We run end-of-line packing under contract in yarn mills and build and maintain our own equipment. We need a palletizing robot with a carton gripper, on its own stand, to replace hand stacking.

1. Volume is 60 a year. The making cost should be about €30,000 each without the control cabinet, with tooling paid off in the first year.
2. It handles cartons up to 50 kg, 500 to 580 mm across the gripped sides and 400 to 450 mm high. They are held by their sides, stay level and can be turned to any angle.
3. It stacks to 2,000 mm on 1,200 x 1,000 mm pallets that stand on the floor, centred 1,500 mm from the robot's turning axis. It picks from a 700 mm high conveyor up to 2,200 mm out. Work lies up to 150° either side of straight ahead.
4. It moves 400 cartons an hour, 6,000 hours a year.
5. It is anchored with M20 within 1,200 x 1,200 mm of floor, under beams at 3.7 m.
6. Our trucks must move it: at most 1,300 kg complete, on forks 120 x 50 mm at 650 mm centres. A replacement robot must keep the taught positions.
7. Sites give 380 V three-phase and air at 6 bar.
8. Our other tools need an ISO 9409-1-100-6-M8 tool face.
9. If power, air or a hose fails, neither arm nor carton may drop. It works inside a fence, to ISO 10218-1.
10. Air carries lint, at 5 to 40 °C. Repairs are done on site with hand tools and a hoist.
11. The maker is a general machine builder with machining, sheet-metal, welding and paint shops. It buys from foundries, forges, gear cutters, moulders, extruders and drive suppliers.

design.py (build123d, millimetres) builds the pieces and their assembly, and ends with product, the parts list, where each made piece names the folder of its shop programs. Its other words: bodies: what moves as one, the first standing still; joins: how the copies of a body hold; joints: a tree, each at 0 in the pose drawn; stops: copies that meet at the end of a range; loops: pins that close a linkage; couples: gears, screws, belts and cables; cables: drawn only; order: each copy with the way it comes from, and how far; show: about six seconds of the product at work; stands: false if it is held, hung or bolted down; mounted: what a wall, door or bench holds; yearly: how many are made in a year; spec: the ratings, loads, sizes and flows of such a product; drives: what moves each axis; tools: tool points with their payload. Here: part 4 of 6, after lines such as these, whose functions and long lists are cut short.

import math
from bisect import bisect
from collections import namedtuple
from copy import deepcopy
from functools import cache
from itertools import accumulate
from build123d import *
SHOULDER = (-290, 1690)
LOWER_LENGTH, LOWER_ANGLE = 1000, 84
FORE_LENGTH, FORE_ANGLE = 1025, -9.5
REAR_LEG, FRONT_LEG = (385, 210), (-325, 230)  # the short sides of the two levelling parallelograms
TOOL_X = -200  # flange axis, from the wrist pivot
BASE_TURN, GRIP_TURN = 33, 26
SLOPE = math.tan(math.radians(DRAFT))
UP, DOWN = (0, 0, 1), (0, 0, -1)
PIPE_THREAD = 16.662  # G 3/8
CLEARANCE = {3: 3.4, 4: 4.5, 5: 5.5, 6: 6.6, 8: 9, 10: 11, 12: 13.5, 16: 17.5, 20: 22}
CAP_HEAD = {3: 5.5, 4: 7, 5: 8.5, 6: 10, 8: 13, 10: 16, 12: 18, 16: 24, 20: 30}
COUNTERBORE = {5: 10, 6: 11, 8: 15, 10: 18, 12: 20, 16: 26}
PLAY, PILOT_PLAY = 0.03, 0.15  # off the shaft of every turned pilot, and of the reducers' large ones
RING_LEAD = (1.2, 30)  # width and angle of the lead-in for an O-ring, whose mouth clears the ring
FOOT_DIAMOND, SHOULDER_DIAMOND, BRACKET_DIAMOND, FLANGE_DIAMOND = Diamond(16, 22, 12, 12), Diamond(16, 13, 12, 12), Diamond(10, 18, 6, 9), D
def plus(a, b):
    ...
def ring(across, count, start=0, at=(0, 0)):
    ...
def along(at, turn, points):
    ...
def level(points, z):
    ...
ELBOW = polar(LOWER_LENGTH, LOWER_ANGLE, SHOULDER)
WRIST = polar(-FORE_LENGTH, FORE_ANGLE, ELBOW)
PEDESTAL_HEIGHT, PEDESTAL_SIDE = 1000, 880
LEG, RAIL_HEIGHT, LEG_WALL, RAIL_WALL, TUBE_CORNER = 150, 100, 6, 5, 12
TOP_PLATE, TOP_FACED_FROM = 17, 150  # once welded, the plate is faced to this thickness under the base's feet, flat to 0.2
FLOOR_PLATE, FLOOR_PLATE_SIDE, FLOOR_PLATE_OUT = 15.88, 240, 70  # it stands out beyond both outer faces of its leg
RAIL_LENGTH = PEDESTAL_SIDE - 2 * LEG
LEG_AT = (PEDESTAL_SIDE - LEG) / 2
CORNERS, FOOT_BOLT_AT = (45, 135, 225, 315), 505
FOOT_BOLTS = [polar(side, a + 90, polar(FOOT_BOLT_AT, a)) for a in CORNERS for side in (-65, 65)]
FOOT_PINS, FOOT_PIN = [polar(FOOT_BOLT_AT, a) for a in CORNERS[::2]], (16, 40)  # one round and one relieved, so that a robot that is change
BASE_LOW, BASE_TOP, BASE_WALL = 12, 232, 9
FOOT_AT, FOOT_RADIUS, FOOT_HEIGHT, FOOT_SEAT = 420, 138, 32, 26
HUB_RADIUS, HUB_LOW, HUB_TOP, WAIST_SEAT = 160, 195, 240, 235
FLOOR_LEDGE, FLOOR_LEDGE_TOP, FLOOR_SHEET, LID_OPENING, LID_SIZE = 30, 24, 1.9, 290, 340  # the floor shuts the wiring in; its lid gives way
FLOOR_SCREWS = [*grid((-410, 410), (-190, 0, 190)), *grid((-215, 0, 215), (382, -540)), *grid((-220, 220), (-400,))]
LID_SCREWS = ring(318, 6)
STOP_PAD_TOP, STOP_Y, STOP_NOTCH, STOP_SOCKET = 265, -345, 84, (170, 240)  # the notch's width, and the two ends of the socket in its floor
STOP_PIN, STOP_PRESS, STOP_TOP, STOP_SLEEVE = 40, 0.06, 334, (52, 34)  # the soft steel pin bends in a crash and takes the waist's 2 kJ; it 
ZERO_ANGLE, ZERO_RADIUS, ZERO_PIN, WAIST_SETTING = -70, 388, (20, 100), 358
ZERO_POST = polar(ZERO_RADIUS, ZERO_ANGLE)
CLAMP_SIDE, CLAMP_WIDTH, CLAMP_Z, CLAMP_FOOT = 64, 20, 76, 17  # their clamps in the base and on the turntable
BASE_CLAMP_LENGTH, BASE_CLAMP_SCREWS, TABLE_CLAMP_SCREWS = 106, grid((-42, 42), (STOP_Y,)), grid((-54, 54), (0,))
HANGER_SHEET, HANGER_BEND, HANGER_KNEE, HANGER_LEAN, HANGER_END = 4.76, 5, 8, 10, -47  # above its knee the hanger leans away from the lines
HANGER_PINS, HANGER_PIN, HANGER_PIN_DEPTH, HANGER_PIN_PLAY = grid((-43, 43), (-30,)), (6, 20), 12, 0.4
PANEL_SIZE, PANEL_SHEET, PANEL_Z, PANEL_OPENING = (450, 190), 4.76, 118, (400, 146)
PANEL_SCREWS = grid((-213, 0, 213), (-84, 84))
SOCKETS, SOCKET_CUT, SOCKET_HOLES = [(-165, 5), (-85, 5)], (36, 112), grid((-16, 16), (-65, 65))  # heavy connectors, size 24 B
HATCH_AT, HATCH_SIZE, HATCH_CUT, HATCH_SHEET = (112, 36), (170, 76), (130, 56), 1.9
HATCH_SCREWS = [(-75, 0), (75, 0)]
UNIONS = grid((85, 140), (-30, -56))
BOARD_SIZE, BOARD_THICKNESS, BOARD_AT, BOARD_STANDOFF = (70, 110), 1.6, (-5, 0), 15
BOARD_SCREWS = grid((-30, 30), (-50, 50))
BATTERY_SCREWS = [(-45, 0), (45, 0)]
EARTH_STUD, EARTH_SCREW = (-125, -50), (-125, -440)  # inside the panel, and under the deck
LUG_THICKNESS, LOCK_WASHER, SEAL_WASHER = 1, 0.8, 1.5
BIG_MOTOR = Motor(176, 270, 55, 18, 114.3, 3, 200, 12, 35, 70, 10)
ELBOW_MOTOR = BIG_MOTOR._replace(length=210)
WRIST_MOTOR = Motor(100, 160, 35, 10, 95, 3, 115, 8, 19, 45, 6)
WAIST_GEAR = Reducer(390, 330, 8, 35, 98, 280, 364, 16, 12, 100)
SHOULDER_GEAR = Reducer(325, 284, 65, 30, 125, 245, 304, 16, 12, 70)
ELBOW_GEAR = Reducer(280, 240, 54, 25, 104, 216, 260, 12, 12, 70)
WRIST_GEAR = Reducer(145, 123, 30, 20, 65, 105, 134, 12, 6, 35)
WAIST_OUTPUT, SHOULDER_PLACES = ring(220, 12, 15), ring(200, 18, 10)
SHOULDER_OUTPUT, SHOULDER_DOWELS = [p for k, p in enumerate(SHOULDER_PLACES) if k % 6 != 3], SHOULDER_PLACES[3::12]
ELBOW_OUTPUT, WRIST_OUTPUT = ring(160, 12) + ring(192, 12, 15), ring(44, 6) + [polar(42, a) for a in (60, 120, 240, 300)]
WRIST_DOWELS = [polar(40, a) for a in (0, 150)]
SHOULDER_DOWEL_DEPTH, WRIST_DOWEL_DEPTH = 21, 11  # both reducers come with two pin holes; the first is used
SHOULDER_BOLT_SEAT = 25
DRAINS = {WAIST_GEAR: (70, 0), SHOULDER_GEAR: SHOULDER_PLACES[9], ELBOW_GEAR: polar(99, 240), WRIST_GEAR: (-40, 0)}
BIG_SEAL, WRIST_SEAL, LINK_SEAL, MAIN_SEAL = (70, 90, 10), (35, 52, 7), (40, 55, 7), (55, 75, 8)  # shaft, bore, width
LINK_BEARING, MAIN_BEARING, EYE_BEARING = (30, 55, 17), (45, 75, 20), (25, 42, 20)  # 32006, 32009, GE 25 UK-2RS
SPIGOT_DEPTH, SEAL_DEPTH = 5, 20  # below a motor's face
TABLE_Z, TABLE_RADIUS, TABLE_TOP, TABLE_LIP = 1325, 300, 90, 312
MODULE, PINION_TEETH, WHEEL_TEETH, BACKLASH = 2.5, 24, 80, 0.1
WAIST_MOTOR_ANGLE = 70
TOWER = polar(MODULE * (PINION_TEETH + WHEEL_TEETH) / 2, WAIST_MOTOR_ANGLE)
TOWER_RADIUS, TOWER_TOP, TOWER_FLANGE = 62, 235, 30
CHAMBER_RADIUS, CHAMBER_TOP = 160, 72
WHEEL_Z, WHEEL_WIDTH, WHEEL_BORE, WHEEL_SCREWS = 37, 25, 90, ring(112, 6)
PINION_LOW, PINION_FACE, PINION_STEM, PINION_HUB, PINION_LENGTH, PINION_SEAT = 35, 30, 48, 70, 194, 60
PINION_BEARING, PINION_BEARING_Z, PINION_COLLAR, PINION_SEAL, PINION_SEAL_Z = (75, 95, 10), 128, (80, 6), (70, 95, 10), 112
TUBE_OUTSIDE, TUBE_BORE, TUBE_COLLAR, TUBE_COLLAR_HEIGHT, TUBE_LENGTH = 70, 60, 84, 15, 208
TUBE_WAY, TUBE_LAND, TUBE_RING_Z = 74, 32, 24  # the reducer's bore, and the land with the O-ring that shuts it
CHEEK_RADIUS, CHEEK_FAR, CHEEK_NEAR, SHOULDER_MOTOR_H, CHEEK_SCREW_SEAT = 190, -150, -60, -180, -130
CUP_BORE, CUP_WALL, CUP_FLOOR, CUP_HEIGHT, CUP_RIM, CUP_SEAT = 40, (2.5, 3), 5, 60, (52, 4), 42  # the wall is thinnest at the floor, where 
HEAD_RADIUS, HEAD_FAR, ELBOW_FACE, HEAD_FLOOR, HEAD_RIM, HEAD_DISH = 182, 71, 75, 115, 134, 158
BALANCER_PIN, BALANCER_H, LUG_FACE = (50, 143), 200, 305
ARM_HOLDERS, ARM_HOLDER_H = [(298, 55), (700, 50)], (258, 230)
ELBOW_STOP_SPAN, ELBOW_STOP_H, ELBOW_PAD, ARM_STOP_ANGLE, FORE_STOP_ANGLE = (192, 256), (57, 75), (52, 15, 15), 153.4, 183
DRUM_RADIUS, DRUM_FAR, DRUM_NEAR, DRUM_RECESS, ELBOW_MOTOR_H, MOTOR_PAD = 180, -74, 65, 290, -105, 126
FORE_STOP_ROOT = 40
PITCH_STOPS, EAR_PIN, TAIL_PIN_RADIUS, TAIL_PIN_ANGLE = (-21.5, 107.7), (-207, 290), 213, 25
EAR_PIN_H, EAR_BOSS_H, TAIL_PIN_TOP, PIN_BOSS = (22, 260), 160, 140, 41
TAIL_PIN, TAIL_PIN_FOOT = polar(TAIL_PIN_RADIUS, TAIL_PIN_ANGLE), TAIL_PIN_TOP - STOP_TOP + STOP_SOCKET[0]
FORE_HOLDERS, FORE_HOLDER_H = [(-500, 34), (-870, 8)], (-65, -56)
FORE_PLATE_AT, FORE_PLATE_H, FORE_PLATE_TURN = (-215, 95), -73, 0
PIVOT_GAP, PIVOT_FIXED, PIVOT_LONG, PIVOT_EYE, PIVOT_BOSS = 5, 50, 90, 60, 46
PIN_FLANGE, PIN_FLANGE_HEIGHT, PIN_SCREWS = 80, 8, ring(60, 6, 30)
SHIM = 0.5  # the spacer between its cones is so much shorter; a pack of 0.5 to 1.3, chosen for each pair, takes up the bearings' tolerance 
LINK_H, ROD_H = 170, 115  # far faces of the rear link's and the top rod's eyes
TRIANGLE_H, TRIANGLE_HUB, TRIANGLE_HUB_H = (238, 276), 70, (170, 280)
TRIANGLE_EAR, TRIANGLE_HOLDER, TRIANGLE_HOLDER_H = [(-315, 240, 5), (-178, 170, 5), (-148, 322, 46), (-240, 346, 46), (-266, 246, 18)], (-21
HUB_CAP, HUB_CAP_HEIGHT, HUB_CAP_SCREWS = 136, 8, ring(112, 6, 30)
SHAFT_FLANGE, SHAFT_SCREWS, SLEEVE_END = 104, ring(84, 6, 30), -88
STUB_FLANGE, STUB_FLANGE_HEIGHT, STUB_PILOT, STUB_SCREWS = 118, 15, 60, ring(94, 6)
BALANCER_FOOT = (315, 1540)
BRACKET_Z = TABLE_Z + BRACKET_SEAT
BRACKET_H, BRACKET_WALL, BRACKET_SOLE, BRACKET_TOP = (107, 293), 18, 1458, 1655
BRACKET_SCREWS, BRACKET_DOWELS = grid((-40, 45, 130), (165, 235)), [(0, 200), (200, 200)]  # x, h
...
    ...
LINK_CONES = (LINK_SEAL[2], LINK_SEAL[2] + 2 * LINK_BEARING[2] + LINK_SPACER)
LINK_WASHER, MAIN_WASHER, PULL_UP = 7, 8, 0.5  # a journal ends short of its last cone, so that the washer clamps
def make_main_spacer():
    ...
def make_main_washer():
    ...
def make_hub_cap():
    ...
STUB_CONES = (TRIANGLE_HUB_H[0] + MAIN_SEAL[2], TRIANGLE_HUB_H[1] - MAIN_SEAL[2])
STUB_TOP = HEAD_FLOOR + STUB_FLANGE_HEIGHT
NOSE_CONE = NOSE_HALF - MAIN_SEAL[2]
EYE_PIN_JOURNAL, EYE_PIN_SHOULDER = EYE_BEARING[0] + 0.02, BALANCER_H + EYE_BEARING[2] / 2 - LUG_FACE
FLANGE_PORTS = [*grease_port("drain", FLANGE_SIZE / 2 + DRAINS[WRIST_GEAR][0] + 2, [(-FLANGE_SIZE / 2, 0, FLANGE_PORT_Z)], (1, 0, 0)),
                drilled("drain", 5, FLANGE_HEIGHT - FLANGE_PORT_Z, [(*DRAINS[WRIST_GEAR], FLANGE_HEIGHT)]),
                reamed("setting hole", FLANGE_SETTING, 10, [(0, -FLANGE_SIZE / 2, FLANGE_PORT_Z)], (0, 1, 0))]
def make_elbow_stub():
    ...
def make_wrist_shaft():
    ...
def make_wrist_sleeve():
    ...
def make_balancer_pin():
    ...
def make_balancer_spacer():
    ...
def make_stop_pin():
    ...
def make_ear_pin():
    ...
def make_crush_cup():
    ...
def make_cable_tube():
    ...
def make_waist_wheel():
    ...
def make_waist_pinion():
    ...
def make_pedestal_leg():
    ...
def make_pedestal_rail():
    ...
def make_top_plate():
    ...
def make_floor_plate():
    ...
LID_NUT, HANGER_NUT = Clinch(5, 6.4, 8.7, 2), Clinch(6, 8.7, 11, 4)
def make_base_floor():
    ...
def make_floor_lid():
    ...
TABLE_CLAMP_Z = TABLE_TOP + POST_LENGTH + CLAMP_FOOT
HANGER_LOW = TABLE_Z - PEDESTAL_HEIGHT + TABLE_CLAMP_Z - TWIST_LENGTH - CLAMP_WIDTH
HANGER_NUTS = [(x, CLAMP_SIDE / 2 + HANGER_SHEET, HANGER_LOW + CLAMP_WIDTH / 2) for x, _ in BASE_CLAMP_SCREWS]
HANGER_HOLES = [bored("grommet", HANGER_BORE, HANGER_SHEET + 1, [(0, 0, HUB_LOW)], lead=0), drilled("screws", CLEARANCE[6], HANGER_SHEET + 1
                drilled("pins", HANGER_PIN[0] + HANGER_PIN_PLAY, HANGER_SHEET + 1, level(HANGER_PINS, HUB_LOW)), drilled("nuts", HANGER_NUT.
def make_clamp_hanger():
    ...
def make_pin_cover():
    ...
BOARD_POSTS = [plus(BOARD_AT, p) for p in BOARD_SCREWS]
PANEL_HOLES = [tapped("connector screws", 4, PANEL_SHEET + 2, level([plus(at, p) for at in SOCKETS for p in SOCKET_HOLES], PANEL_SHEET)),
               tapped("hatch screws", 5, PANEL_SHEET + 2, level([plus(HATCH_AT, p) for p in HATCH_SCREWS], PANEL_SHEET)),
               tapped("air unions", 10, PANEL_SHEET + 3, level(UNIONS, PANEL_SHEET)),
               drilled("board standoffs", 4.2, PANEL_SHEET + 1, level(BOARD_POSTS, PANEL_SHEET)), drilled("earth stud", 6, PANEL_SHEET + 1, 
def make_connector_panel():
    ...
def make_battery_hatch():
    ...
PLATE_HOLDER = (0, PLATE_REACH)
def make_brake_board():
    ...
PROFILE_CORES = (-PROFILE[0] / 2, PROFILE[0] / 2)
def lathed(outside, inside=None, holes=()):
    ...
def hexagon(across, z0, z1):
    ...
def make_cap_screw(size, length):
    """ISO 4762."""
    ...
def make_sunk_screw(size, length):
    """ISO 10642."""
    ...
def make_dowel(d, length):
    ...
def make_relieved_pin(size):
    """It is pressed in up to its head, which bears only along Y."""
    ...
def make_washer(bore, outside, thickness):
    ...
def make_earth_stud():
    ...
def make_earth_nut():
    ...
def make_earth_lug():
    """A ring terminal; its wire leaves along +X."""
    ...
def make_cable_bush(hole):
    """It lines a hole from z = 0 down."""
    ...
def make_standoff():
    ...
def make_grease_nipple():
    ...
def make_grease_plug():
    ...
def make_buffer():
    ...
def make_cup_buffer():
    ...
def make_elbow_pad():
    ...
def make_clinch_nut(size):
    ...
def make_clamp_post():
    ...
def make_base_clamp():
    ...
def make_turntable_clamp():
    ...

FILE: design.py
@cache
def make_line_clip():
    """Three lines lie side by side in it, along X."""
    last = -2 * LINE_PITCH
    with BuildPart() as clip:
        add([bar((-6, 6), (last - 7, 7), (0, 2 * CLIP_HEIGHT)), bar((-6, 6), (CLIP_SCREW[1] - 6, last), (0, CLIP_EAR))])
        add(bar((-7, 7), (last - 3, 3), (CLIP_HEIGHT - 3, CLIP_HEIGHT + 3)), mode=Mode.SUBTRACT)
        cut([drilled("screw", CLEARANCE[5], CLIP_EAR + 1, [(*CLIP_SCREW, CLIP_EAR)])])
    return clip.part


@cache
def make_cable_tie():
    """Pulled tight into a groove of the conduit."""
    r, half = CONDUIT / 2 - 0.5, TIE_WIDTH / 2
    return rod(r + 1.5, -half, half) + bar((r, r + 7), (-4, 4), (-half - 1, half + 1)) - rod(r, -TIE_WIDTH, TIE_WIDTH)


@cache
def make_air_union():
    return rod(5, -8, 0) + hexagon(14, 0, 8) + rod(6, 8, 18) - rod(3, -8, 18)


@cache
def make_lip_seal(shaft, bore, width):
    r, outer = shaft / 2, bore / 2
    return turned([(r + 1, 0), (outer, 0), (outer, width), (outer - 2, width), (outer - 2, 2), (r + 3, 2), (r + 2, width - 1), (r - 0.1, width - 2), (r + 1, 3)])


@cache
def make_o_ring(body):
    return Solid.make_torus(body / 2 - 1, 1.5)


def race(bore, outside, width):
    """The raceway of a tapered roller bearing, at its large and its small end."""
    return outside / 2 - 2.8, bore / 2 + 0.6 * (outside - bore) / 2


@cache
def make_cone(bore, outside, width):
    """Inner ring with its rollers; its back is z = 0."""
    large, small = race(bore, outside, width)
    rib = bore / 2 + 6
    return turned([(bore / 2 + 0.6, 0), (rib, 0), (rib, 2), (large - 0.05, 4), (small - 0.05, width - 1), (bore / 2 + 4, width - 1), (bore / 2 + 4, width), (bore / 2, width), (bore / 2, 0.6)])


@cache
def make_cup(bore, outside, width):
    large, small = race(bore, outside, width)
    return turned([(large, 4), (outside / 2, 4), (outside / 2, width), (small, width), (small, width - 1)])


@cache
def make_inner_ring(bore, outside, width):
    """A deep groove ball bearing's inner ring, with its balls."""
    return lathed([(bore + 6, 0, 2.55), (outside - 4.05, 2.55, width - 2.55), (bore + 6, width - 2.55, width)], [(bore, 0, width)])


@cache
def make_outer_ring(bore, outside, width):
    return lathed([(outside, 0, width)], [(outside - 6, 0, 2.5), (outside - 4, 2.5, width - 2.5), (outside - 6, width - 2.5, width)])


@cache
def make_eye_ball():
    bore, outside, width = EYE_BEARING
    return (Solid.make_sphere(17.7) & rod(20, -width / 2, width / 2)) - rod(bore / 2, -width, width)


@cache
def make_eye_ring():
    return rod(EYE_BEARING[1] / 2, -8, 8) - Solid.make_sphere(17.73)


# ---------------------------------------------------------------- servo motors: the face is z = 0, the shaft points to +Z, the sockets to +Y
def motor_sockets(motor):
    return [(0, motor.side / 2 + 10, 62 - motor.length), (0, motor.side / 2 + 10, 18 - motor.length)]


def motor_holes(motor):
    return [tapped("sockets", 16, 9, motor_sockets(motor), (0, -1, 0))]


def motor_room(motor):
    """Radius of the room inside, and the z of its front, of the stator's rear end and of its back."""
    return motor.side / 2 - 16, -motor.flange - 8, -0.68 * motor.length, 10 - motor.length

@cache
def make_motor_frame(motor):
    r, front, _, back = motor_room(motor)
    end = -motor.length
    with BuildPart() as frame:
        with BuildSketch():
            RectangleRounded(motor.side, motor.side, 0.08 * motor.side)
        extrude(amount=-motor.flange)
        for z0, z1, inset in ((-motor.flange, 0.7 * end, 3), (0.7 * end, 0.7 * end - 3, 5), (0.7 * end - 3, end, 1)):
            with BuildSketch(Plane.XY.offset(z0)) as section:
                Rectangle(motor.side - 2 * inset, motor.side - 2 * inset)
                chamfer(section.vertices(), 0.15 * motor.side)
                with Locations(*ring(motor.circle, 4, 45)):
                    Circle(CAP_HEAD[motor.screw] * 0.8, mode=Mode.SUBTRACT)
            extrude(amount=z1 - z0)
        add(drawn(disc(0.34 * motor.side), end, end - motor.cap, 8, 4))
        for p in ring(0.92 * motor.side, 4, 45):  # the heads of its tie screws
            add(rod(0.03 * motor.side, end, end - 3, p))
            add(hexagon(0.03 * motor.side, end - 3, end).translate((*p, 0)), mode=Mode.SUBTRACT)
        add(rod(motor.spigot / 2 - PLAY / 2, 0, motor.boss))
        add([Plane(at, z_dir=(0, -1, 0)) * bar((-14, 14), (-14, 14), (0, 16)) for at in motor_sockets(motor)])
        add([rod(r, back, front), rod(motor.shaft / 2 + 0.05, end - 2, motor.boss), rod(0.27 * motor.side, end - motor.cap + 6, end)], mode=Mode.SUBTRACT)
        cut([drilled("screws", CLEARANCE[motor.screw], motor.flange, level(ring(motor.circle, 4, 45), 0)), *motor_holes(motor)])
    return frame.part


@cache
def make_motor_stator(motor):
    r, front, rear, _ = motor_room(motor)
    return lathed([(2 * r - 10, rear, rear + 14), (2 * r, rear + 14, front - 16), (2 * r - 10, front - 16, front - 2)], [(1.2 * r + 1, rear, front - 2)])


def draw_screw(motor):
    """Size and length of the screw that draws a gear onto the shaft, and the sealing washer under its head."""
    return (10, 65, (10.7, 16, SEAL_WASHER)) if motor.shaft > 30 else (5, 60, (5.7, 9, 1))


def rotor_holes(motor):
    return [tapped("draw screw", draw_screw(motor)[0], 24, [(0, 0, motor.reach)])]


@cache
def make_motor_rotor(motor):
    r, front, rear, back = motor_room(motor)
    with BuildPart() as rotor:
        add(lathed([(10, -motor.length - motor.cap + 12, -motor.length), (motor.shaft, -motor.length, back + 0.05), (motor.shaft + 8, back + 0.05, rear + 14), (1.2 * r, rear + 14, front - 16),
                    (motor.shaft + 8, front - 16, front - 0.05), (motor.shaft, front - 0.05, motor.boss + 2), (motor.shaft - PLAY, motor.boss + 2, motor.reach)]))
        add(bar((0, motor.shaft / 2 + 0.3 * motor.key), (-motor.key / 2 + 0.01, motor.key / 2 - 0.01), (9, 0.75 * motor.reach)))
        cut(rotor_holes(motor))
    return rotor.part


@cache
def make_motor_brake(motor):
    r, _, rear, back = motor_room(motor)
    return lathed([(2 * r - 8, back, back + 0.7 * (rear - back))], [(motor.shaft + 8.4, back, back + 0.7 * (rear - back))])


@cache
def make_motor_encoder(motor):
    return lathed([(0.42 * motor.side, -motor.length - 0.55 * motor.cap, -motor.length)], [(10.4, -motor.length - 0.55 * motor.cap, -motor.length)])


@cache
def make_motor_plug():
    """A right-angle plug with a coupling nut; its cable leaves along +X."""
    return rod(8, -8, 0) + lathed([(27, 0, 14), (22, 14, 38)]) + Plane((0, 0, 26), z_dir=(1, 0, 0)) * lathed([(20, 0, 34), (24, 34, 50)])


# ---------------------------------------------------------------- cycloidal reducers
def reducer_holes(gear):
    circle = ring(gear.circle, gear.screws, 11.25 if gear is SHOULDER_GEAR else 0)
    if gear is SHOULDER_GEAR:
        return [tapped("case screws", gear.screw, 24, level(circle, gear.seat), UP)]
    return [drilled("case screws", CLEARANCE[gear.screw], gear.flange, level(circle, gear.seat), UP)]


def carrier_holes(gear):
    grease = drilled("grease way", 6, gear.length, [(*DRAINS[gear], 0)], UP)
    if gear is SHOULDER_GEAR:
        return [counterbored("output screws", 16, SHOULDER_BOLT_SEAT, level(SHOULDER_OUTPUT, 0), UP), drilled("output screws", CLEARANCE[16], gear.length, level(SHOULDER_OUTPUT, 0), UP),
                reamed("dowels", SHOULDER_DIAMOND.d, SHOULDER_DOWEL_DEPTH, level(SHOULDER_DOWELS, gear.length)), grease]
    size, depth, places = {WAIST_GEAR: (16, 26, WAIST_OUTPUT), ELBOW_GEAR: (10, 24, ELBOW_OUTPUT), WRIST_GEAR: (8, 16, WRIST_OUTPUT)}[gear]
    dowels = [reamed("dowels", FLANGE_DIAMOND.d, WRIST_DOWEL_DEPTH, [(x, -y, gear.length) for x, y in WRIST_DOWELS])] if gear is WRIST_GEAR else []
    return [tapped("output screws", size, depth, level(places, gear.length)), *dowels, grease]


def ring_groove(gear):
    return gear.seat - 4


def pin_ring(gear):
    """Where the case reaches in between the main bearings."""
    return 0.3 * gear.length, 0.6 * gear.length


@cache
def make_reducer_case(gear):
    z, (low, high), top = ring_groove(gear), pin_ring(gear), gear.length - (25 if gear is SHOULDER_GEAR else 10)
    body = gear.body - PILOT_PLAY
    return lathed([(body, 0, z - 2), (gear.body - 4.9, z - 2, z + 2), (body, z + 2, gear.seat), (gear.outside, gear.seat, gear.seat + gear.flange), (body, gear.seat + gear.flange, top)],
                  [(gear.output + 0.1, 0, low), (gear.output - 7.9, low, high), (gear.output + 0.1, high, top)], reducer_holes(gear))


# Input gears are drawn from the motor's face: (motor, distance from that face to the reducer, end of the hub, end of the stem).
INPUTS = {SHOULDER_GEAR: (BIG_MOTOR, CHEEK_NEAR - SHOULDER_GEAR.seat - SHOULDER_MOTOR_H, 82, 125), ELBOW_GEAR: (ELBOW_MOTOR, ELBOW_FACE - ELBOW_GEAR.length - ELBOW_MOTOR_H, 82, 125),
          WRIST_GEAR: (WRIST_MOTOR, BARREL_TOP - WRIST_SEAT_Y - WRIST_GEAR.seat, 74, 100)}


@cache
def make_reducer_carrier(gear):
    low, high = pin_ring(gear)
    if gear is WAIST_GEAR:
        inside = [(gear.hub + 0.1, 0, 50), (gear.hub + 10.1, 50, 70), (TUBE_WAY, 70, gear.length - lead_length(*RING_LEAD)), (TUBE_WAY + 2 * RING_LEAD[0], gear.length, gear.length)]
    else:
        motor, start, hub, stem = INPUTS[gear]
        inside = [(gear.hub + 0.2, 0, hub - start + 0.1), (gear.hub / 2 + 0.2, hub - start + 0.1, stem - start + 1), (0, stem - start + 1, gear.length)]
    return lathed([(gear.output - PLAY, 0, low - 0.05), (gear.output - 8, low - 0.05, high + 0.05), (gear.output - PILOT_PLAY, high + 0.05, gear.length)], inside, carrier_holes(gear))


def draw_seat(gear):
    motor, _, _, stem = INPUTS[gear]
    return stem - draw_screw(motor)[0] - 2


@cache
def make_input_gear(gear):
    motor, _, hub, stem = INPUTS[gear]
    size, seat = draw_screw(motor)[0], draw_seat(gear)
    with BuildPart() as shaft:
        add(lathed([*entering(gear.hub, 6, hub), (gear.hub / 2, hub, stem)], [(motor.shaft, 6, motor.reach), (CLEARANCE[size], motor.reach, seat), (COUNTERBORE[size], seat, stem)]))
        add(bar((0, motor.shaft / 2 + 0.33 * motor.key), (-motor.key / 2, motor.key / 2), (6, motor.reach - 8)), mode=Mode.SUBTRACT)
    return shaft.part


CENTRE_GEAR_FACE = WAIST_GEAR.seat - WHEEL_Z
CENTRE_GEAR_HOLES = [tapped("wheel screws", 6, 15, level(WHEEL_SCREWS, CENTRE_GEAR_FACE), UP)]


@cache
def make_centre_gear():
    """The waist reducer's hollow input; the wheel sits on its flange."""
    face = CENTRE_GEAR_FACE
    return lathed([(WHEEL_BORE - PLAY, face - 12, face), (126, face, face + 15), (WAIST_GEAR.hub, face + 15, 50.05), (WAIST_GEAR.hub + 10, 50.05, 69.95)], [(TUBE_WAY, face - 12, 69.95)], CENTRE_GEAR_HOLES)


# ---------------------------------------------------------------- gas spring (X from the balancer's front pin)
BALANCER_HEAD = along(SHOULDER, LOWER_ANGLE, [BALANCER_PIN])[0]
BALANCER_LENGTH = math.dist(BALANCER_HEAD, BALANCER_FOOT)
BALANCER_ANGLE = math.degrees(math.atan2(BALANCER_FOOT[1] - BALANCER_HEAD[1], BALANCER_FOOT[0] - BALANCER_HEAD[0]))


@cache
def make_spring_barrel():
    start, end = EYE_LENGTH, EYE_LENGTH + SPRING_LENGTH
    with BuildPart() as barrel:
        with BuildSketch(Plane.YZ.offset(start)):
            RectangleRounded(EYE_FOOT, SPRING_BARREL + 6, 38)
        extrude(amount=SPRING_FLANGE)
        add(Plane.YZ * lathed([(SPRING_BARREL, start + 8, end - 14), (SPRING_BARREL - 10, end - 14, end)],
                              [(0, start + 8, start + 18), (72, start + 18, end - 40), (SPRING_ROD + 0.1, end - 40, end)]))
        cut([drilled("screws", CLEARANCE[8], SPRING_FLANGE + 1, [(start, y, h) for y, h in EYE_SCREWS], (1, 0, 0))])
    return barrel.part


@cache
def make_spring_rod():
    piston = EYE_LENGTH + SPRING_LENGTH - 70
    with BuildPart() as ram:
        add(Plane.YZ * lathed([(71.9, piston, piston + 20), (SPRING_ROD, piston + 20, BALANCER_LENGTH - 25)]))
        add(rod(36, -18, 18, (BALANCER_LENGTH, 0)))
        add([rod(EYE_BEARING[1] / 2, -18, 8, (BALANCER_LENGTH, 0)), rod(EYE_BEARING[1] / 2 - 2, 8, 18, (BALANCER_LENGTH, 0))], mode=Mode.SUBTRACT)
    return ram.part


# ---------------------------------------------------------------- electrics, air and gripper fittings
@cache
def make_heavy_connector():
    with BuildPart() as connector:
        add(drawn(outline(oblong(0, 0, 45, 142, 4)), 0, 4, draft=0))
        add(drawn(outline(oblong(0, 0, 43, 116, 5)), 4, 28, draft=0))
        add(drawn(outline(oblong(0, 0, 45, 118, 6)), 28, 98, 8))
        add([bar((s * 21.5 - 3, s * 21.5 + 3), (y - 8, y + 8), (10, 44)) for s in (-1, 1) for y in (-36, 36)])  # locking levers
        add([hexagon(34, 97, 108), lathed([(30, 108, 126)])])
        add(bar((-16, 16), (-52, 52), (-22, 0)))
        cut([drilled("screws", CLEARANCE[4], 5, level(SOCKET_HOLES, 4))])
    return connector.part


BATTERY_HOLES = [tapped("screws", 4, 11, level(BATTERY_SCREWS, 0))]


@cache
def make_battery_pack():
    with BuildPart() as pack:
        add(drawn(outline(oblong(0, 0, 110, 42, 4)), 0, -24, 2, 0))
        cut(BATTERY_HOLES)
    return pack.part


HOLDER_HOLES = [tapped("cover screws", 5, 7, level(GUARD_SCREWS, HOLDER_TOP))]


@cache
def make_conduit_holder():
    with BuildPart() as holder:
        with BuildSketch():
            RectangleRounded(104, 46, 6)
        extrude(amount=HOLDER_SOLE)
        with BuildSketch(Plane.YZ) as band:
            Rectangle(CONDUIT + 14, HOLDER_TOP, align=(Align.CENTER, Align.MIN))
            fillet(band.vertices().group_by(Axis.Y)[-1], 20)
            with Locations((0, HOLDER_LIFT)):
                Circle(CONDUIT / 2 + 0.5, mode=Mode.SUBTRACT)
        extrude(amount=22, both=True)
        cut([drilled("screws", CLEARANCE[6], HOLDER_SOLE + 1, level(HOLDER_SCREWS, HOLDER_SOLE)), *HOLDER_HOLES])
    return holder.part


VALVE_HEIGHT = 22


@cache
def make_valve():
    with BuildPart() as valve:
        add(drawn(outline(oblong(0, 0, 62, 36, 3)), 0, VALVE_HEIGHT, 1, 0))
        add([bar((s * 31 - 14, s * 31 + 14), (-11, 11), (1, VALVE_HEIGHT + 4)).translate((s * 10, 0, 0)) for s in (-1, 1)])  # solenoids
        cut([drilled("screws", CLEARANCE[4], VALVE_HEIGHT + 1, level(VALVE_SCREWS, VALVE_HEIGHT))])
    return valve.part


def slot_nut_holes(size):
    return [tapped("screw", size, 8, [(0, 0, -SLOT_LIP)])]


@cache
def make_slot_nut(size):
    """z = 0 is the profile's face; the slot runs along Y."""
    with BuildPart() as nut:
        with BuildSketch(Plane.XZ):
            Polygon((-9.8, -SLOT_LIP), (-9.8, -6.9), (-5.3, -11.1), (5.3, -11.1), (9.8, -6.9), (9.8, -SLOT_LIP), align=None)
        extrude(amount=11, both=True)
        cut(slot_nut_holes(size))
    return nut.part


@cache
def make_profile_cap():
    with BuildPart() as cap:
        add(drawn(outline(oblong(0, 0, *PROFILE, 4)), 0, 4, 1, 0))
        add([rod(PROFILE_CORE / 2 - 0.05, -8, 0, (0, y)) for y in PROFILE_CORES])
    return cap.part


GUIDE_TOP, GUIDE_SEAT = 22, 13.5
GUIDE_SECTION = [(11.5, 0), (11.5, 9), (9, 11.5), (9, 14), (11.5, 16.5), (11.5, GUIDE_TOP)]
CARRIAGE_HOLES = [tapped("screws", 6, 9, level(CARRIAGE_SCREWS, GUIDE_HEIGHT))]


@cache
def make_guide_rail():
    with BuildPart() as rail:
        with BuildSketch(Plane.XZ):
            Polygon(*GUIDE_SECTION, *[(-x, z) for x, z in GUIDE_SECTION[::-1]], align=None)
        extrude(amount=GUIDE_LENGTH / 2, both=True)
        cut([counterbored("screws", 6, GUIDE_TOP - GUIDE_SEAT, [(0, y, GUIDE_TOP) for y in GUIDE_HOLES]), drilled("screws", CLEARANCE[6], GUIDE_TOP + 1, [(0, y, GUIDE_TOP) for y in GUIDE_HOLES])])
    return rail.part


@cache
def make_carriage():
    groove = [(x + 0.04, z + 0.04 * (z == GUIDE_TOP)) for x, z in GUIDE_SECTION]
    with BuildPart() as carriage:
        with BuildSketch(Plane.XZ):
            Polygon((-24, 5.5), (24, 5.5), (24, GUIDE_HEIGHT), (-24, GUIDE_HEIGHT), align=None)
            Polygon(*groove, *[(-x, z) for x, z in groove[::-1]], align=None, mode=Mode.SUBTRACT)
        extrude(amount=CARRIAGE_LENGTH / 2, both=True)
        cut(CARRIAGE_HOLES)
    return carriage.part


# The cylinder's front face is z = 0, and its rod points to +Z.
CYLINDER_FACE_Y = CYLINDER_PLATE_Y - CYLINDER_PLATE / 2
CYLINDER_CAP, PISTON, SENSOR_SLOT = 38, 30, 33
CYLINDER_LENGTH = 2 * CYLINDER_CAP + PISTON + STROKE
FLOAT_MOUTH = LUG_Y - LUG_SIZE[1] / 2 - FLOAT_LENGTH - CYLINDER_FACE_Y
ROD_SHOULDER = FLOAT_MOUTH + FLOAT_SOCKET - ROD_END
FLOAT_HOLES = [tapped("piston rod", ROD_THREAD, FLOAT_SOCKET + 1, [(0, 0, 0)], UP, ROD_PITCH)]
SWITCHES = (-CYLINDER_CAP - 20, -CYLINDER_CAP - PISTON / 2 - GRIP_STROKE)  # the second slides in its slot to suit the carton
CYLINDER_HOLES = [tapped("screws", 8, 16, level(CYLINDER_SCREWS, 0))]
CYLINDER_PORT = [tapped("gripping port", PIPE_THREAD, 12, [(-CYLINDER_SIDE / 2, 0, -CYLINDER_CAP / 2)], (1, 0, 0))]


@cache
def make_cylinder_barrel():
    with BuildPart() as barrel:
        for z0, z1, side in ((0, -CYLINDER_CAP, CYLINDER_SIDE), (-CYLINDER_CAP, CYLINDER_CAP - CYLINDER_LENGTH, CYLINDER_SIDE - 3), (CYLINDER_CAP - CYLINDER_LENGTH, -CYLINDER_LENGTH, CYLINDER_SIDE)):
            add(drawn(outline(oblong(0, 0, side, side, 6)), z0, z1, draft=0))
        add(rod(CYLINDER_NOSE / 2 - PLAY, 0, 28))
        add([rod(CYLINDER_BORE / 2, CYLINDER_CAP - CYLINDER_LENGTH, -CYLINDER_CAP), rod(10.04, -CYLINDER_CAP, 28)], mode=Mode.SUBTRACT)
        add(bar((-3, 3), (SENSOR_SLOT, CYLINDER_SIDE), (CYLINDER_CAP - CYLINDER_LENGTH, -CYLINDER_CAP)), mode=Mode.SUBTRACT)
        cut(CYLINDER_HOLES + CYLINDER_PORT)
    return barrel.part


@cache
def make_piston_rod():
    return turned([(0, -CYLINDER_CAP - PISTON), (CYLINDER_BORE / 2 - 0.04, -CYLINDER_CAP - PISTON), (CYLINDER_BORE / 2 - 0.04, -CYLINDER_CAP), (10, -CYLINDER_CAP),
                   (10, ROD_SHOULDER), (ROD_THREAD / 2, ROD_SHOULDER), (ROD_THREAD / 2, ROD_SHOULDER + ROD_END), (0, ROD_SHOULDER + ROD_END)])


@cache
def make_floating_joint():
    """Its socket's mouth is z = 0; the stud's ball slides and tilts in the case."""
    with BuildPart() as joint:
        add([hexagon(27, 0, FLOAT_SOCKET), lathed([(41, FLOAT_SOCKET, FLOAT_LENGTH - ROD_NUT)]), hexagon(24, FLOAT_LENGTH - ROD_NUT, FLOAT_LENGTH)])
        add(rod(ROD_THREAD / 2, FLOAT_LENGTH, FLOAT_LENGTH + FLOAT_STUD))
        cut(FLOAT_HOLES)
    return joint.part


@cache
def make_holding_valve():
    """It is screwed into the cylinder's gripping port, with no hose between, and lets air out only while the other port is fed; its lines leave along -X."""
    with BuildPart() as valve:
        add([rod(PIPE_THREAD / 2, -9, 0), lathed([(26, 0, 44)]), hexagon(22, 44, 52)])
        add(bar((-38, 0), (-10, 10), (4, 42)))
    return valve.part


@cache
def make_sensor_box():
    with BuildPart() as box:
        add(drawn(outline(oblong(0, 0, *SENSOR_BOX[:2], 6)), 0, SENSOR_BOX[2], 2, 0))
        cut([drilled("screws", CLEARANCE[6], SENSOR_BOX[2] + 1, level(SENSOR_BOX_SCREWS, SENSOR_BOX[2]))])
    return box.part


@cache
def make_reed_switch():
    return bar((-3, 3), (0, 9), (-15, 15))


# ================================================================ where everything stands
def at(point, turn=0, h=0):
    return SIDE * Pos(*point, h) * Rot(0, 0, turn)


def facing(origin, z_dir, x_dir=None):
    return Location(Plane(origin, x_dir=x_dir, z_dir=z_dir))


def radial(centre, point, z):
    """At the point, with X leading away from the centre."""
    return facing((*point, z), UP, Vector(point) - Vector(centre))


def driven(frame, places, way=DOWN):
    """Where screws stand that are driven that way."""
    return [frame * facing(p, tuple(-w for w in way)) for p in places]


def table(holes, name, kind=None):
    return [h for h in holes if h.name == name and kind in (None, h.kind)]


def into(frame, holes, grip):
    """Screws in tapped holes, with "grip" of other pieces under their heads."""
    return [frame * facing(p, tuple(-w for w in h.way)) * Pos(0, 0, grip) for h in holes for p in h.places]


FLIP = Rot(180, 0, 0)
HORN = plus(WRIST, FRONT_LEG)
FLOOR = Rot(0, 0, BASE_TURN)
BASE = FLOOR * Pos(0, 0, PEDESTAL_HEIGHT)
TUBE = BASE * Pos(0, 0, WAIST_SEAT - TUBE_COLLAR_HEIGHT)
PANEL = BASE * Location(PANEL_PLANE)
HATCH = PANEL * Pos(*HATCH_AT, PANEL_SHEET)
EARTHS = [PANEL * Pos(*EARTH_STUD) * FLIP * Rot(0, 0, -90), BASE * Pos(*EARTH_SCREW, HUB_LOW) * FLIP * Rot(0, 0, 180)]
UNDERSIDE = BASE * Pos(0, 0, BASE_LOW - FLOOR_SHEET)
BASE_CLAMP = BASE * facing((0, STOP_Y - CLAMP_WIDTH / 2, CLAMP_Z), (0, 1, 0), (1, 0, 0))
HANGING_CLAMP = BASE * Pos(0, 0, HANGER_LOW)
BOARD = PANEL * Pos(*BOARD_AT, PANEL_SHEET - BOARD_STANDOFF) * FLIP
TABLE = Pos(0, 0, TABLE_Z)
TABLE_CLAMP = TABLE * Pos(0, 0, TABLE_CLAMP_Z)
ARM, FORE, TRIANGLE, HAND = at(SHOULDER, LOWER_ANGLE), at(ELBOW, FORE_ANGLE), at(ELBOW), at(WRIST)
LINK, ROD = at(LINK_FOOT, LOWER_ANGLE), at(HORN, FORE_ANGLE)
HEAD, NOSE = ARM * Pos(*HEAD_AT), FORE * Pos(*NOSE_AT)
BALANCER = at(BALANCER_HEAD, BALANCER_ANGLE, BALANCER_H)
TOOL_AT = (WRIST[0] + TOOL_X, 0, WRIST[1] + WRIST_OUTPUT_Y - FLANGE_HEIGHT)
GRIP = Pos(*TOOL_AT) * Rot(0, 0, GRIP_TURN)

WAIST_MOTOR_AT = TABLE * facing((*TOWER, TOWER_TOP), DOWN, (-1, 0, 0))
SHOULDER_MOTOR_AT = at(SHOULDER, -90, SHOULDER_MOTOR_H)
ELBOW_MOTOR_AT = FORE * Pos(0, 0, ELBOW_MOTOR_H)
WRIST_MOTOR_AT = HAND * facing((TOOL_X, BARREL_TOP, 0), FLOORWARD, (-1, 0, 0))
MOTORS = [(BIG_MOTOR, WAIST_MOTOR_AT, 0), (BIG_MOTOR, SHOULDER_MOTOR_AT, 0), (ELBOW_MOTOR, ELBOW_MOTOR_AT, 180), (WRIST_MOTOR, WRIST_MOTOR_AT, 180)]
PLUGS = [place * facing(p, (0, 1, 0), (1, 0, 0)) * Rot(0, 0, turn) for motor, place, turn in MOTORS for p in motor_sockets(motor)]
WHEEL_AT = TABLE * Rot(0, 0, WAIST_MOTOR_ANGLE)
PINION_AT = TABLE * Pos(*TOWER, PINION_LOW) * Rot(0, 0, WAIST_MOTOR_ANGLE + 180 + 180 / PINION_TEETH)
WAIST_CASE = TABLE * Pos(0, 0, WAIST_GEAR.seat) * FLIP
SHOULDER_CASE, ELBOW_CASE = at(SHOULDER, 0, -SHOULDER_GEAR.length), FORE * Pos(0, 0, ELBOW_FACE - ELBOW_GEAR.length)
CUPS = into(TABLE, table(TABLE_HOLES, "crush cup"), 0)
PIN_PAIRS = [(*((x, -h) for x, h in pins), z) for pins, z in ((BRACKET_DOWELS, BRACKET_Z), (STAND_DOWELS, BRACKET_TOP))]
SHOULDER_BOLTS = driven(ARM, level(SHOULDER_OUTPUT, SHOULDER_BOLT_SEAT - SHOULDER_GEAR.length), UP)
DRAW_SEATS = [place * Pos(0, 0, draw_seat(gear)) for gear, place in zip(INPUTS, (SHOULDER_MOTOR_AT, ELBOW_MOTOR_AT, WRIST_MOTOR_AT))]
BIG_DRAW, WRIST_DRAW = draw_screw(BIG_MOTOR), draw_screw(WRIST_MOTOR)
PAD_H = sum(ELBOW_STOP_H) / 2 - 1
PAD = FORE * Rot(0, 0, FORE_STOP_ANGLE) * facing((sum(ELBOW_STOP_SPAN) / 2, (FORE_STOP_ROOT - PAD_H) * SLOPE, PAD_H), (0, 1, SLOPE), (1, 0, 0))
WRIST_CASE = HAND * facing((TOOL_X, WRIST_SEAT_Y + WRIST_GEAR.seat, 0), FLOORWARD, (1, 0, 0))

# Link pivots: the link's foot, its head, the wrist's horn and the triangle's front; as the pin stands, and as the eye stands.
PINS = [LINK * Pos(0, 0, LINK_H - PIVOT_GAP) * FLIP, TRIANGLE * Pos(*REAR_LEG, LINK_H + PIVOT_EYE) * FLIP, HAND * Pos(*FRONT_LEG, ROD_H), TRIANGLE * Pos(*FRONT_LEG, ROD_H + PIVOT_EYE) * FLIP]
EYES = [at(LINK_FOOT, 0, LINK_H - PIVOT_GAP) * FLIP, LINK * Pos(*HEAD_AT, LINK_H + PIVOT_EYE) * FLIP, ROD * Pos(0, 0, ROD_H), ROD * Pos(*ROD_ENDS[1], ROD_H + PIVOT_EYE) * FLIP]
LINK_BEARINGS = [eye * p for eye in EYES for p in (Pos(0, 0, LINK_CONES[0]), Pos(0, 0, LINK_CONES[1]) * FLIP)]
MAIN_BEARINGS = [HEAD * Pos(0, 0, STUB_CONES[0]), HEAD * Pos(0, 0, STUB_CONES[1]) * FLIP, NOSE * Pos(0, 0, -NOSE_CONE), NOSE * Pos(0, 0, NOSE_CONE) * FLIP]
LINK_CAPS = [eye * Pos(0, 0, PIVOT_EYE) for eye in EYES] + [HAND * Pos(0, 0, WRIST_FAR_H[0]) * FLIP]
MAIN_WASHERS = [HEAD * Pos(0, 0, STUB_CONES[1]), HAND * Pos(0, 0, SLEEVE_END) * FLIP]
EYE_PINS = [ARM * Pos(*BALANCER_PIN, LUG_FACE), at(BALANCER_FOOT, 0, BRACKET_PIN_H) * FLIP]
EYE_BEARINGS = [BALANCER, BALANCER * Pos(BALANCER_LENGTH, 0)]

HOLDER_PLATE = FORE * Pos(*FORE_PLATE_AT, FORE_PLATE_H - PLATE_SHEET)
HOLDERS = [at(BRACKET_HOLDER, 0, BRACKET_H[1]), *(ARM * Pos(*p, h) for p, h in zip(ARM_HOLDERS, ARM_HOLDER_H)), *(FORE * Pos(*p, h) * FLIP for p, h in zip(FORE_HOLDERS, FORE_HOLDER_H)),
           TRIANGLE * Pos(*TRIANGLE_HOLDER, TRIANGLE_HOLDER_H) * Rot(0, 0, PLATE_HOLDER_TURN), HOLDER_PLATE * Pos(*PLATE_HOLDER) * Rot(0, 0, PLATE_HOLDER_TURN) * FLIP]
GUARD = HOLDERS[0] * Pos(GUARD_SHIFT, 0, HOLDER_TOP)
VALVE = HAND * Pos(*VALVE_AT, WRIST_PLATE_H[1])
CLIPS = [HAND * facing(WRIST_CLIP, (-1, 0, 0), UP), GRIP * facing((ADAPTER_CLIP, ADAPTER_SIZE[1] / 2, -ADAPTER_HEIGHT / 2), (0, 1, 0), DOWN)]


def tie_at(x):
    """On the conduit's gentle S between the lower arm's two holders; Z runs along it."""
    start, end = (Vector(*p, h + HOLDER_LIFT) + Vector(side * HOLDER_GRIP, 0) for p, h, side in zip(ARM_HOLDERS, ARM_HOLDER_H, (1, -1)))
    rise, t = end - start, (x - start.X) / (end.X - start.X)
    shift, lean = t * t * (3 - 2 * t), 6 * t * (1 - t)
    return ARM * facing((x, start.Y + shift * rise.Y, start.Z + shift * rise.Z), (rise.X, lean * rise.Y, lean * rise.Z), (-lean * rise.Y, rise.X, 0))


FRAME_SIDES = [GRIP * facing((FRAME_X, FRAME_Y[0], FRAME_Z), (0, 1, 0), (1, 0, 0)), GRIP * facing((-FRAME_X, FRAME_Y[0], FRAME_Z), (0, 1, 0), (-1, 0, 0))]
GUIDES = [GRIP * Pos(x, GUIDE_Y, FRAME_LOW) * Rot(0, 180, 0) for x in (FRAME_X, -FRAME_X)]
CYLINDER = GRIP * facing((0, CYLINDER_FACE_Y, FRAME_Z), (0, 1, 0), (1, 0, 0))
HOLDING_VALVE = CYLINDER * facing(CYLINDER_PORT[0].places[0], (-1, 0, 0), UP)
BOX = GRIP * Pos(SENSOR_BOX_X, CROSS_Y[2], -ADAPTER_HEIGHT)

FIXED_JAW, MOVING_JAW = GRIP * Pos(0, FIXED_JAW_Y, FRAME_LOW) * Rot(0, 0, 180), GRIP * Pos(0, MOVING_JAW_Y, JAW_TOP)
STRIP = FIXED_JAW * SIDE * Pos(0, 0, -FIXED_JAW_SHEET - STRIP_SHEET)
JAW_BOLTS = driven(GRIP, [(x, CROSS_Y[0], FRAME_LOW - FIXED_JAW_SHEET) for x in FIXED_JAW_SCREWS], UP)
GREASE = [*into(TABLE, table(TABLE_HOLES, "waist grease ports", "tap") + table(TABLE_HOLES, "shoulder grease ports", "tap"), 0),
          *into(FORE, table(FORE_HOLES, "grease ports", "tap"), 0), *into(HAND, table(WRIST_HOLES, "grease ports", "tap"), 0)]
DRAIN_PLUGS = [p for frame, holes, name in ((BASE, BASE_HOLES, "drain"), (ARM, ARM_HOLES, "drains"), (GRIP, FLANGE_PORTS, "drain")) for p in into(frame, table(holes, name, "tap"), 0)]

if __name__ == "__main__":
    cap, flat = make_cap_screw, make_sunk_screw
    assembly = Compound(children=[
        *[FLOOR * Rot(0, 0, a - 45) * Pos(-PEDESTAL_SIDE / 2, -PEDESTAL_SIDE / 2) * make_floor_plate() for a in CORNERS],  # Floor plate
        *[FLOOR * Rot(0, 0, a - 45) * Pos(-LEG_AT, -LEG_AT, FLOOR_PLATE) * make_pedestal_leg() for a in CORNERS],  # Pedestal leg
        *[FLOOR * Rot(0, 0, a - 45) * facing((-RAIL_LENGTH / 2, -LEG_AT, z), (1, 0, 0), (0, 1, 0)) * make_pedestal_rail()
          for z in (FLOOR_PLATE + RAIL_HEIGHT / 2, PEDESTAL_HEIGHT - TOP_PLATE - RAIL_HEIGHT / 2) for a in CORNERS],  # Pedestal rail
        BASE * Pos(0, 0, -TOP_PLATE) * make_top_plate(),  # Top plate-1
        BASE * Pos(*FOOT_PINS[0], -TOP_PLATE) * make_dowel(*FOOT_PIN),  # Locating pin-1
        BASE * Pos(*FOOT_PINS[1]) * Rot(0, 0, CORNERS[0]) * make_relieved_pin(FOOT_DIAMOND),  # Relieved pin-1
        # base
        BASE * make_base(),  # Base-1
        *[p * cap(16, 45) for p in driven(BASE, level(FOOT_BOLTS, FOOT_SEAT))],  # Base screw
        TUBE * make_cable_tube(),  # Cable tube-1
        TUBE * Pos(0, 0, TUBE_RING_Z) * make_o_ring(TUBE_WAY),  # Tube O-ring-1
        *[p * make_cable_bush(TUBE_BORE) for p in (TUBE * Pos(0, 0, TUBE_LENGTH), BASE * Pos(0, 0, HUB_LOW) * FLIP)],  # Tube bush
        *[BASE * Pos(*p, HUB_LOW + HANGER_PIN_DEPTH) * FLIP * make_dowel(*HANGER_PIN) for p in HANGER_PINS],  # Hanger pin
        BASE * make_clamp_hanger(),  # Clamp hanger-1
        *[p * cap(6, 14) for p in into(BASE, table(BASE_HOLES, "hanger screws"), HANGER_SHEET)],  # Hanger screw
        *[p * make_clinch_nut(HANGER_NUT) for p in into(BASE, table(HANGER_HOLES, "nuts"), 0)],  # Hanger nut
        *[p * make_base_clamp() for p in (BASE_CLAMP, HANGING_CLAMP)],  # Base clamp
        *[p * cap(6, 75) for p in into(BASE, table(BASE_HOLES, "clamp screws"), CLAMP_SIDE)],  # Base clamp screw
        *[p * cap(6, 75) for p in driven(BASE, [(x, -CLAMP_SIDE / 2, z) for x, _, z in HANGER_NUTS], (0, 1, 0))],  # Base clamp screw
        UNDERSIDE * make_base_floor(),  # Base floor-1
        *[p * cap(5, 10) for p in driven(UNDERSIDE, level(FLOOR_SCREWS, 0), UP)],  # Floor screw
        *[UNDERSIDE * Pos(*p, FLOOR_SHEET) * make_clinch_nut(LID_NUT) for p in LID_SCREWS],  # Lid nut
        UNDERSIDE * Pos(0, 0, -FLOOR_SHEET) * make_floor_lid(),  # Floor lid-1
        *[p * cap(5, 10) for p in driven(UNDERSIDE, level(LID_SCREWS, -FLOOR_SHEET), UP)],  # Lid screw
        BASE * Pos(0, STOP_Y, STOP_SOCKET[0]) * make_stop_pin(),  # Stop pin-1
        BASE * Pos(0, STOP_Y, STOP_TOP - STOP_SLEEVE[1]) * make_washer(STOP_PIN, *STOP_SLEEVE),  # Stop sleeve-1
        BASE * Pos(*ZERO_POST, STOP_PAD_TOP - 20) * make_dowel(*ZERO_PIN),  # Zero pin-1
        PANEL * make_connector_panel(),  # Connector panel-1
        *[p * cap(6, 14) for p in driven(PANEL, level(PANEL_SCREWS, PANEL_SHEET))],  # Panel screw
        *[PANEL * Pos(*p, PANEL_SHEET) * make_heavy_connector() for p in SOCKETS],  # Heavy connector
        *[p * cap(4, 10) for p in into(PANEL, table(PANEL_HOLES, "connector screws"), 4)],  # Connector screw
        *[p * make_air_union() for p in driven(PANEL, level(UNIONS, PANEL_SHEET))],  # Air union
        *[PANEL * Pos(*p, PANEL_SHEET) * FLIP * make_standoff() for p in BOARD_POSTS],  # Standoff
        BOARD * make_brake_board(),  # Brake board-1
        *[p * cap(3, 8) for p in driven(BOARD, level(BOARD_SCREWS, BOARD_THICKNESS))],  # Board screw
        EARTHS[0] * Pos(0, 0, -PANEL_SHEET) * make_earth_stud(),  # Earth stud-1
        *[p * make_washer(6.4, 10, LOCK_WASHER) for p in EARTHS],  # Earth washer
        *[p * Pos(0, 0, LOCK_WASHER) * make_earth_lug() for p in EARTHS],  # Earth lug
        EARTHS[0] * Pos(0, 0, LOCK_WASHER + LUG_THICKNESS) * make_earth_nut(),  # Earth nut-1
        EARTHS[1] * Pos(0, 0, LOCK_WASHER + LUG_THICKNESS) * cap(6, 10),  # Earth screw-1
        HATCH * make_battery_hatch(),  # Battery hatch-1
        HATCH * make_battery_pack(),  # Battery pack-1
        *[p * cap(4, 10) for p in driven(HATCH, level(BATTERY_SCREWS, HATCH_SHEET))],  # Battery screw
        *[p * cap(5, 8) for p in driven(HATCH, level(HATCH_SCREWS, HATCH_SHEET))],  # Hatch screw
        # waist
        TABLE * make_turntable(),  # Turntable-1
        *[p * make_clamp_post() for p in into(TABLE, table(TABLE_HOLES, "clamp screws"), 0)],  # Clamp post
        TABLE_CLAMP * make_turntable_clamp(),  # Turntable clamp-1
        *[p * cap(6, 45) for p in driven(TABLE_CLAMP, level(TABLE_CLAMP_SCREWS, CLAMP_WIDTH))],  # Turntable clamp screw
        WAIST_CASE * make_reducer_case(WAIST_GEAR),  # Waist reducer case-1
        BASE * Pos(0, 0, WAIST_SEAT + WAIST_GEAR.length) * FLIP * make_reducer_carrier(WAIST_GEAR),  # Waist reducer carrier-1
        WHEEL_AT * Pos(0, 0, WAIST_GEAR.seat) * FLIP * make_centre_gear(),  # Waist centre gear-1
        WAIST_CASE * Pos(0, 0, ring_groove(WAIST_GEAR)) * make_o_ring(WAIST_GEAR.body),  # Waist O-ring-1
        *[p * cap(12, 50) for p in into(TABLE, table(TABLE_HOLES, "waist reducer screws"), WAIST_GEAR.flange)],  # Waist case screw
        *[p * cap(16, 60) for p in driven(BASE, level(WAIST_OUTPUT, HUB_LOW), UP)],  # Waist output screw
        WHEEL_AT * Pos(0, 0, WHEEL_Z) * make_waist_wheel(),  # Waist wheel-1
        *[p * cap(6, 35) for p in driven(WHEEL_AT, level(WHEEL_SCREWS, WHEEL_Z + WHEEL_WIDTH))],  # Wheel screw
        PINION_AT * make_waist_pinion(),  # Waist pinion-1
        PINION_AT * Pos(0, 0, PINION_SEAT - SEAL_WASHER) * make_washer(*BIG_DRAW[2]),  # Pinion screw seal-1
        PINION_AT * Pos(0, 0, PINION_SEAT - SEAL_WASHER) * FLIP * cap(10, 90),  # Pinion screw-1
        TABLE * Pos(*TOWER, PINION_BEARING_Z) * make_outer_ring(*PINION_BEARING),  # Pinion bearing outer ring-1
        TABLE * Pos(*TOWER, PINION_BEARING_Z) * make_inner_ring(*PINION_BEARING),  # Pinion bearing inner ring-1
        TABLE * Pos(0, 0, CHAMBER_TOP + BIG_SEAL[2]) * FLIP * make_lip_seal(*BIG_SEAL),  # Shaft seal-1
        *[place * Pos(0, 0, SEAL_DEPTH - BIG_SEAL[2]) * make_lip_seal(*BIG_SEAL) for _, place, _ in MOTORS[1:3]],  # Shaft seal
        TABLE * Pos(*TOWER, PINION_SEAL_Z + PINION_SEAL[2]) * FLIP * make_lip_seal(*PINION_SEAL),  # Pinion seal-1
        *[place * make_motor_frame(BIG_MOTOR) for _, place, _ in MOTORS[:2]],  # Main motor frame
        *[place * make_motor_stator(BIG_MOTOR) for _, place, _ in MOTORS[:2]],  # Main motor stator
        PINION_AT * Pos(0, 0, TOWER_TOP - PINION_LOW) * FLIP * make_motor_rotor(BIG_MOTOR),  # Main motor rotor-1
        SHOULDER_MOTOR_AT * make_motor_rotor(BIG_MOTOR),  # Main motor rotor-2
        *[place * make_motor_brake(BIG_MOTOR) for _, place, _ in MOTORS[:2]],  # Main motor brake
        *[place * make_motor_encoder(BIG_MOTOR) for _, place, _ in MOTORS[:2]],  # Main motor encoder
        *[p * cap(12, 35) for motor, place, _ in MOTORS[:3] for p in driven(place, level(ring(motor.circle, 4, 45), -motor.flange), UP)],  # Motor screw
        *[p * make_motor_plug() for p in PLUGS],  # Motor plug
        *[p * make_grease_nipple() for p in GREASE[0::2]],  # Grease nipple
        *[p * make_grease_plug() for p in GREASE[1::2]],  # Grease plug
        *[p * make_grease_plug() for p in DRAIN_PLUGS],  # Drain plug
        *[p * make_washer(*BIG_DRAW[2]) for p in DRAW_SEATS[:2]],  # Input screw seal
        *[p * Pos(0, 0, BIG_DRAW[2][2]) * cap(*BIG_DRAW[:2]) for p in DRAW_SEATS[:2]],  # Input screw
        # shoulder
        ARM * make_lower_arm(),  # Lower arm-1
        SHOULDER_CASE * make_reducer_case(SHOULDER_GEAR),  # Shoulder reducer case-1
        ARM * Pos(0, 0, -SHOULDER_GEAR.length) * make_reducer_carrier(SHOULDER_GEAR),  # Shoulder reducer carrier-1
        SHOULDER_MOTOR_AT * make_input_gear(SHOULDER_GEAR),  # Shoulder input gear-1
        SHOULDER_CASE * Pos(0, 0, ring_groove(SHOULDER_GEAR)) * make_o_ring(SHOULDER_GEAR.body),  # Shoulder O-ring-1
        *[p * cap(12, 90) for p in driven(at(SHOULDER), level(CHEEK_SCREWS, CHEEK_SCREW_SEAT), UP)],  # Shoulder case screw
        *[p * cap(16, 130) for p in SHOULDER_BOLTS],  # Shoulder output screw
        ARM * radial((0, 0), SHOULDER_DOWELS[0], 0) * FLIP * make_relieved_pin(SHOULDER_DIAMOND),  # Shoulder dowel-1
        *[p * make_crush_cup() for p in CUPS],  # Crush cup
        *[p * Pos(0, 0, CUP_FLOOR) * cap(8, 16) for p in CUPS],  # Cup screw
        *[p * Pos(0, 0, CUP_HEIGHT) * make_cup_buffer() for p in CUPS],  # Cup buffer
        # balancer
        SIDE * make_balancer_bracket(),  # Balancer bracket-1
        *[p * cap(16, 50) for p in driven(SIDE, [(x, BRACKET_SOLE, h) for x, h in BRACKET_SCREWS], FLOORWARD)],  # Bracket screw
        *[Pos(*first, z - DOWEL[1] / 2) * make_dowel(*DOWEL) for first, _, z in PIN_PAIRS],  # Dowel
        *[radial(*pair) * make_relieved_pin(BRACKET_DIAMOND) for pair in PIN_PAIRS],  # Diamond pin
        *[p * make_cable_bush(HARNESS_BORE) for p in (at(HARNESS_HOLE, 0, BRACKET_H[1]), at(HARNESS_HOLE, 0, BRACKET_H[0]) * FLIP)],  # Harness bush
        BALANCER * make_balancer_eye(),  # Balancer eye-1
        BALANCER * make_spring_barrel(),  # Gas spring barrel-1
        BALANCER * make_spring_rod(),  # Gas spring rod-1
        *[p * cap(8, 30) for p in into(BALANCER, table(EYE_HOLES, "spring screws"), SPRING_FLANGE)],  # Gas spring screw
        *[p * make_eye_ring() for p in EYE_BEARINGS],  # Balancer bearing ring
        *[p * make_eye_ball() for p in EYE_BEARINGS],  # Balancer bearing ball
        *[p * make_balancer_pin() for p in EYE_PINS],  # Balancer pin
        *[p * Pos(0, 0, EYE_PIN_SHOULDER - EYE_BEARING[2] - EYE_SPACER) * make_balancer_spacer() for p in EYE_PINS],  # Balancer spacer
        SIDE * Pos(0, 0, BRACKET_H[1]) * make_pin_cover(),  # Pin cover-1
        *[p * cap(4, 10) for p in into(SIDE, table(BRACKET_HOLES, "cover screws"), PIN_COVER_SHEET)],  # Pin cover screw
        *[p * flat(6, 20) for pin in EYE_PINS for p in driven(pin, level(EYE_PIN_SCREWS, PIN_FLANGE_HEIGHT))],  # Balancer pin screw
        # elbow
        FORE * make_forearm(),  # Forearm-1
        PAD * make_elbow_pad(),  # Elbow pad-1
        FORE * Pos(*TAIL_PIN, TAIL_PIN_FOOT) * make_stop_pin(),  # Tail pin-1
        TRIANGLE * Pos(*EAR_PIN, EAR_PIN_H[0]) * make_ear_pin(),  # Ear pin-1
        *[p * make_washer(STOP_PIN, *STOP_SLEEVE) for p in (FORE * Pos(*TAIL_PIN, TAIL_PIN_TOP) * FLIP, TRIANGLE * Pos(*EAR_PIN, EAR_PIN_H[0]))],  # Pitch sleeve
        *[p * make_buffer() for p in into(FORE, table(FORE_HOLES, "buffer"), 0)],  # Buffer
        ELBOW_CASE * make_reducer_case(ELBOW_GEAR),  # Elbow reducer case-1
        HEAD * Pos(0, 0, ELBOW_FACE - ELBOW_GEAR.length) * make_reducer_carrier(ELBOW_GEAR),  # Elbow reducer carrier-1
        ELBOW_MOTOR_AT * make_input_gear(ELBOW_GEAR),  # Elbow input gear-1
        ELBOW_CASE * Pos(0, 0, ring_groove(ELBOW_GEAR)) * make_o_ring(ELBOW_GEAR.body),  # Elbow O-ring-1
        *[p * cap(12, 50) for p in into(FORE, table(FORE_HOLES, "reducer screws"), ELBOW_GEAR.flange)],  # Elbow case screw
        *[p * cap(10, 50) for p in driven(HEAD, level(ELBOW_OUTPUT, HEAD_FLOOR - 11))],  # Elbow output screw
        ELBOW_MOTOR_AT * make_motor_frame(ELBOW_MOTOR),  # Elbow motor frame-1
        ELBOW_MOTOR_AT * make_motor_stator(ELBOW_MOTOR),  # Elbow motor stator-1
        ELBOW_MOTOR_AT * make_motor_rotor(ELBOW_MOTOR),  # Elbow motor rotor-1
        ELBOW_MOTOR_AT * make_motor_brake(ELBOW_MOTOR),  # Elbow motor brake-1
        ELBOW_MOTOR_AT * make_motor_encoder(ELBOW_MOTOR),  # Elbow motor encoder-1
        # triangle, wrist pivot and their bearings
        HEAD * make_elbow_stub(),  # Elbow stub-1
        *[p * cap(10, 30) for p in driven(HEAD, level(STUB_SCREWS, STUB_TOP))],  # Stub screw
        TRIANGLE * make_triangle(),  # Triangle-1
        TRIANGLE * Pos(0, 0, TRIANGLE_HUB_H[1]) * make_hub_cap(),  # Hub cap-1
        *[p * flat(6, 20) for p in into(TRIANGLE, table(TRIANGLE_HOLES, "hub cap screws"), HUB_CAP_HEIGHT)],  # Hub cap screw
        *[p * make_cone(*MAIN_BEARING) for p in MAIN_BEARINGS],  # Main bearing cone
        *[p * make_cup(*MAIN_BEARING) for p in MAIN_BEARINGS],  # Main bearing cup
        *[p * Pos(0, 0, MAIN_BEARING[2]) * make_main_spacer() for p in MAIN_BEARINGS[0::2]],  # Main spacer
        *[p * Pos(0, 0, MAIN_BEARING[2]) * make_washer(MAIN_BEARING[0] + 0.1, 55, SHIM) for p in MAIN_BEARINGS[1::2]],  # Main shim
        *[MAIN_BEARINGS[k] * Pos(0, 0, -MAIN_SEAL[2]) * make_lip_seal(*MAIN_SEAL) for k in (0, 2, 3)],  # Main seal
        *[p * make_main_washer() for p in MAIN_WASHERS],  # Main washer
        *[p * Pos(0, 0, MAIN_WASHER) * flat(12, 30) for p in MAIN_WASHERS],  # Main end screw
        HAND * make_wrist_shaft(),  # Wrist shaft-1
        HAND * make_wrist_sleeve(),  # Wrist sleeve-1
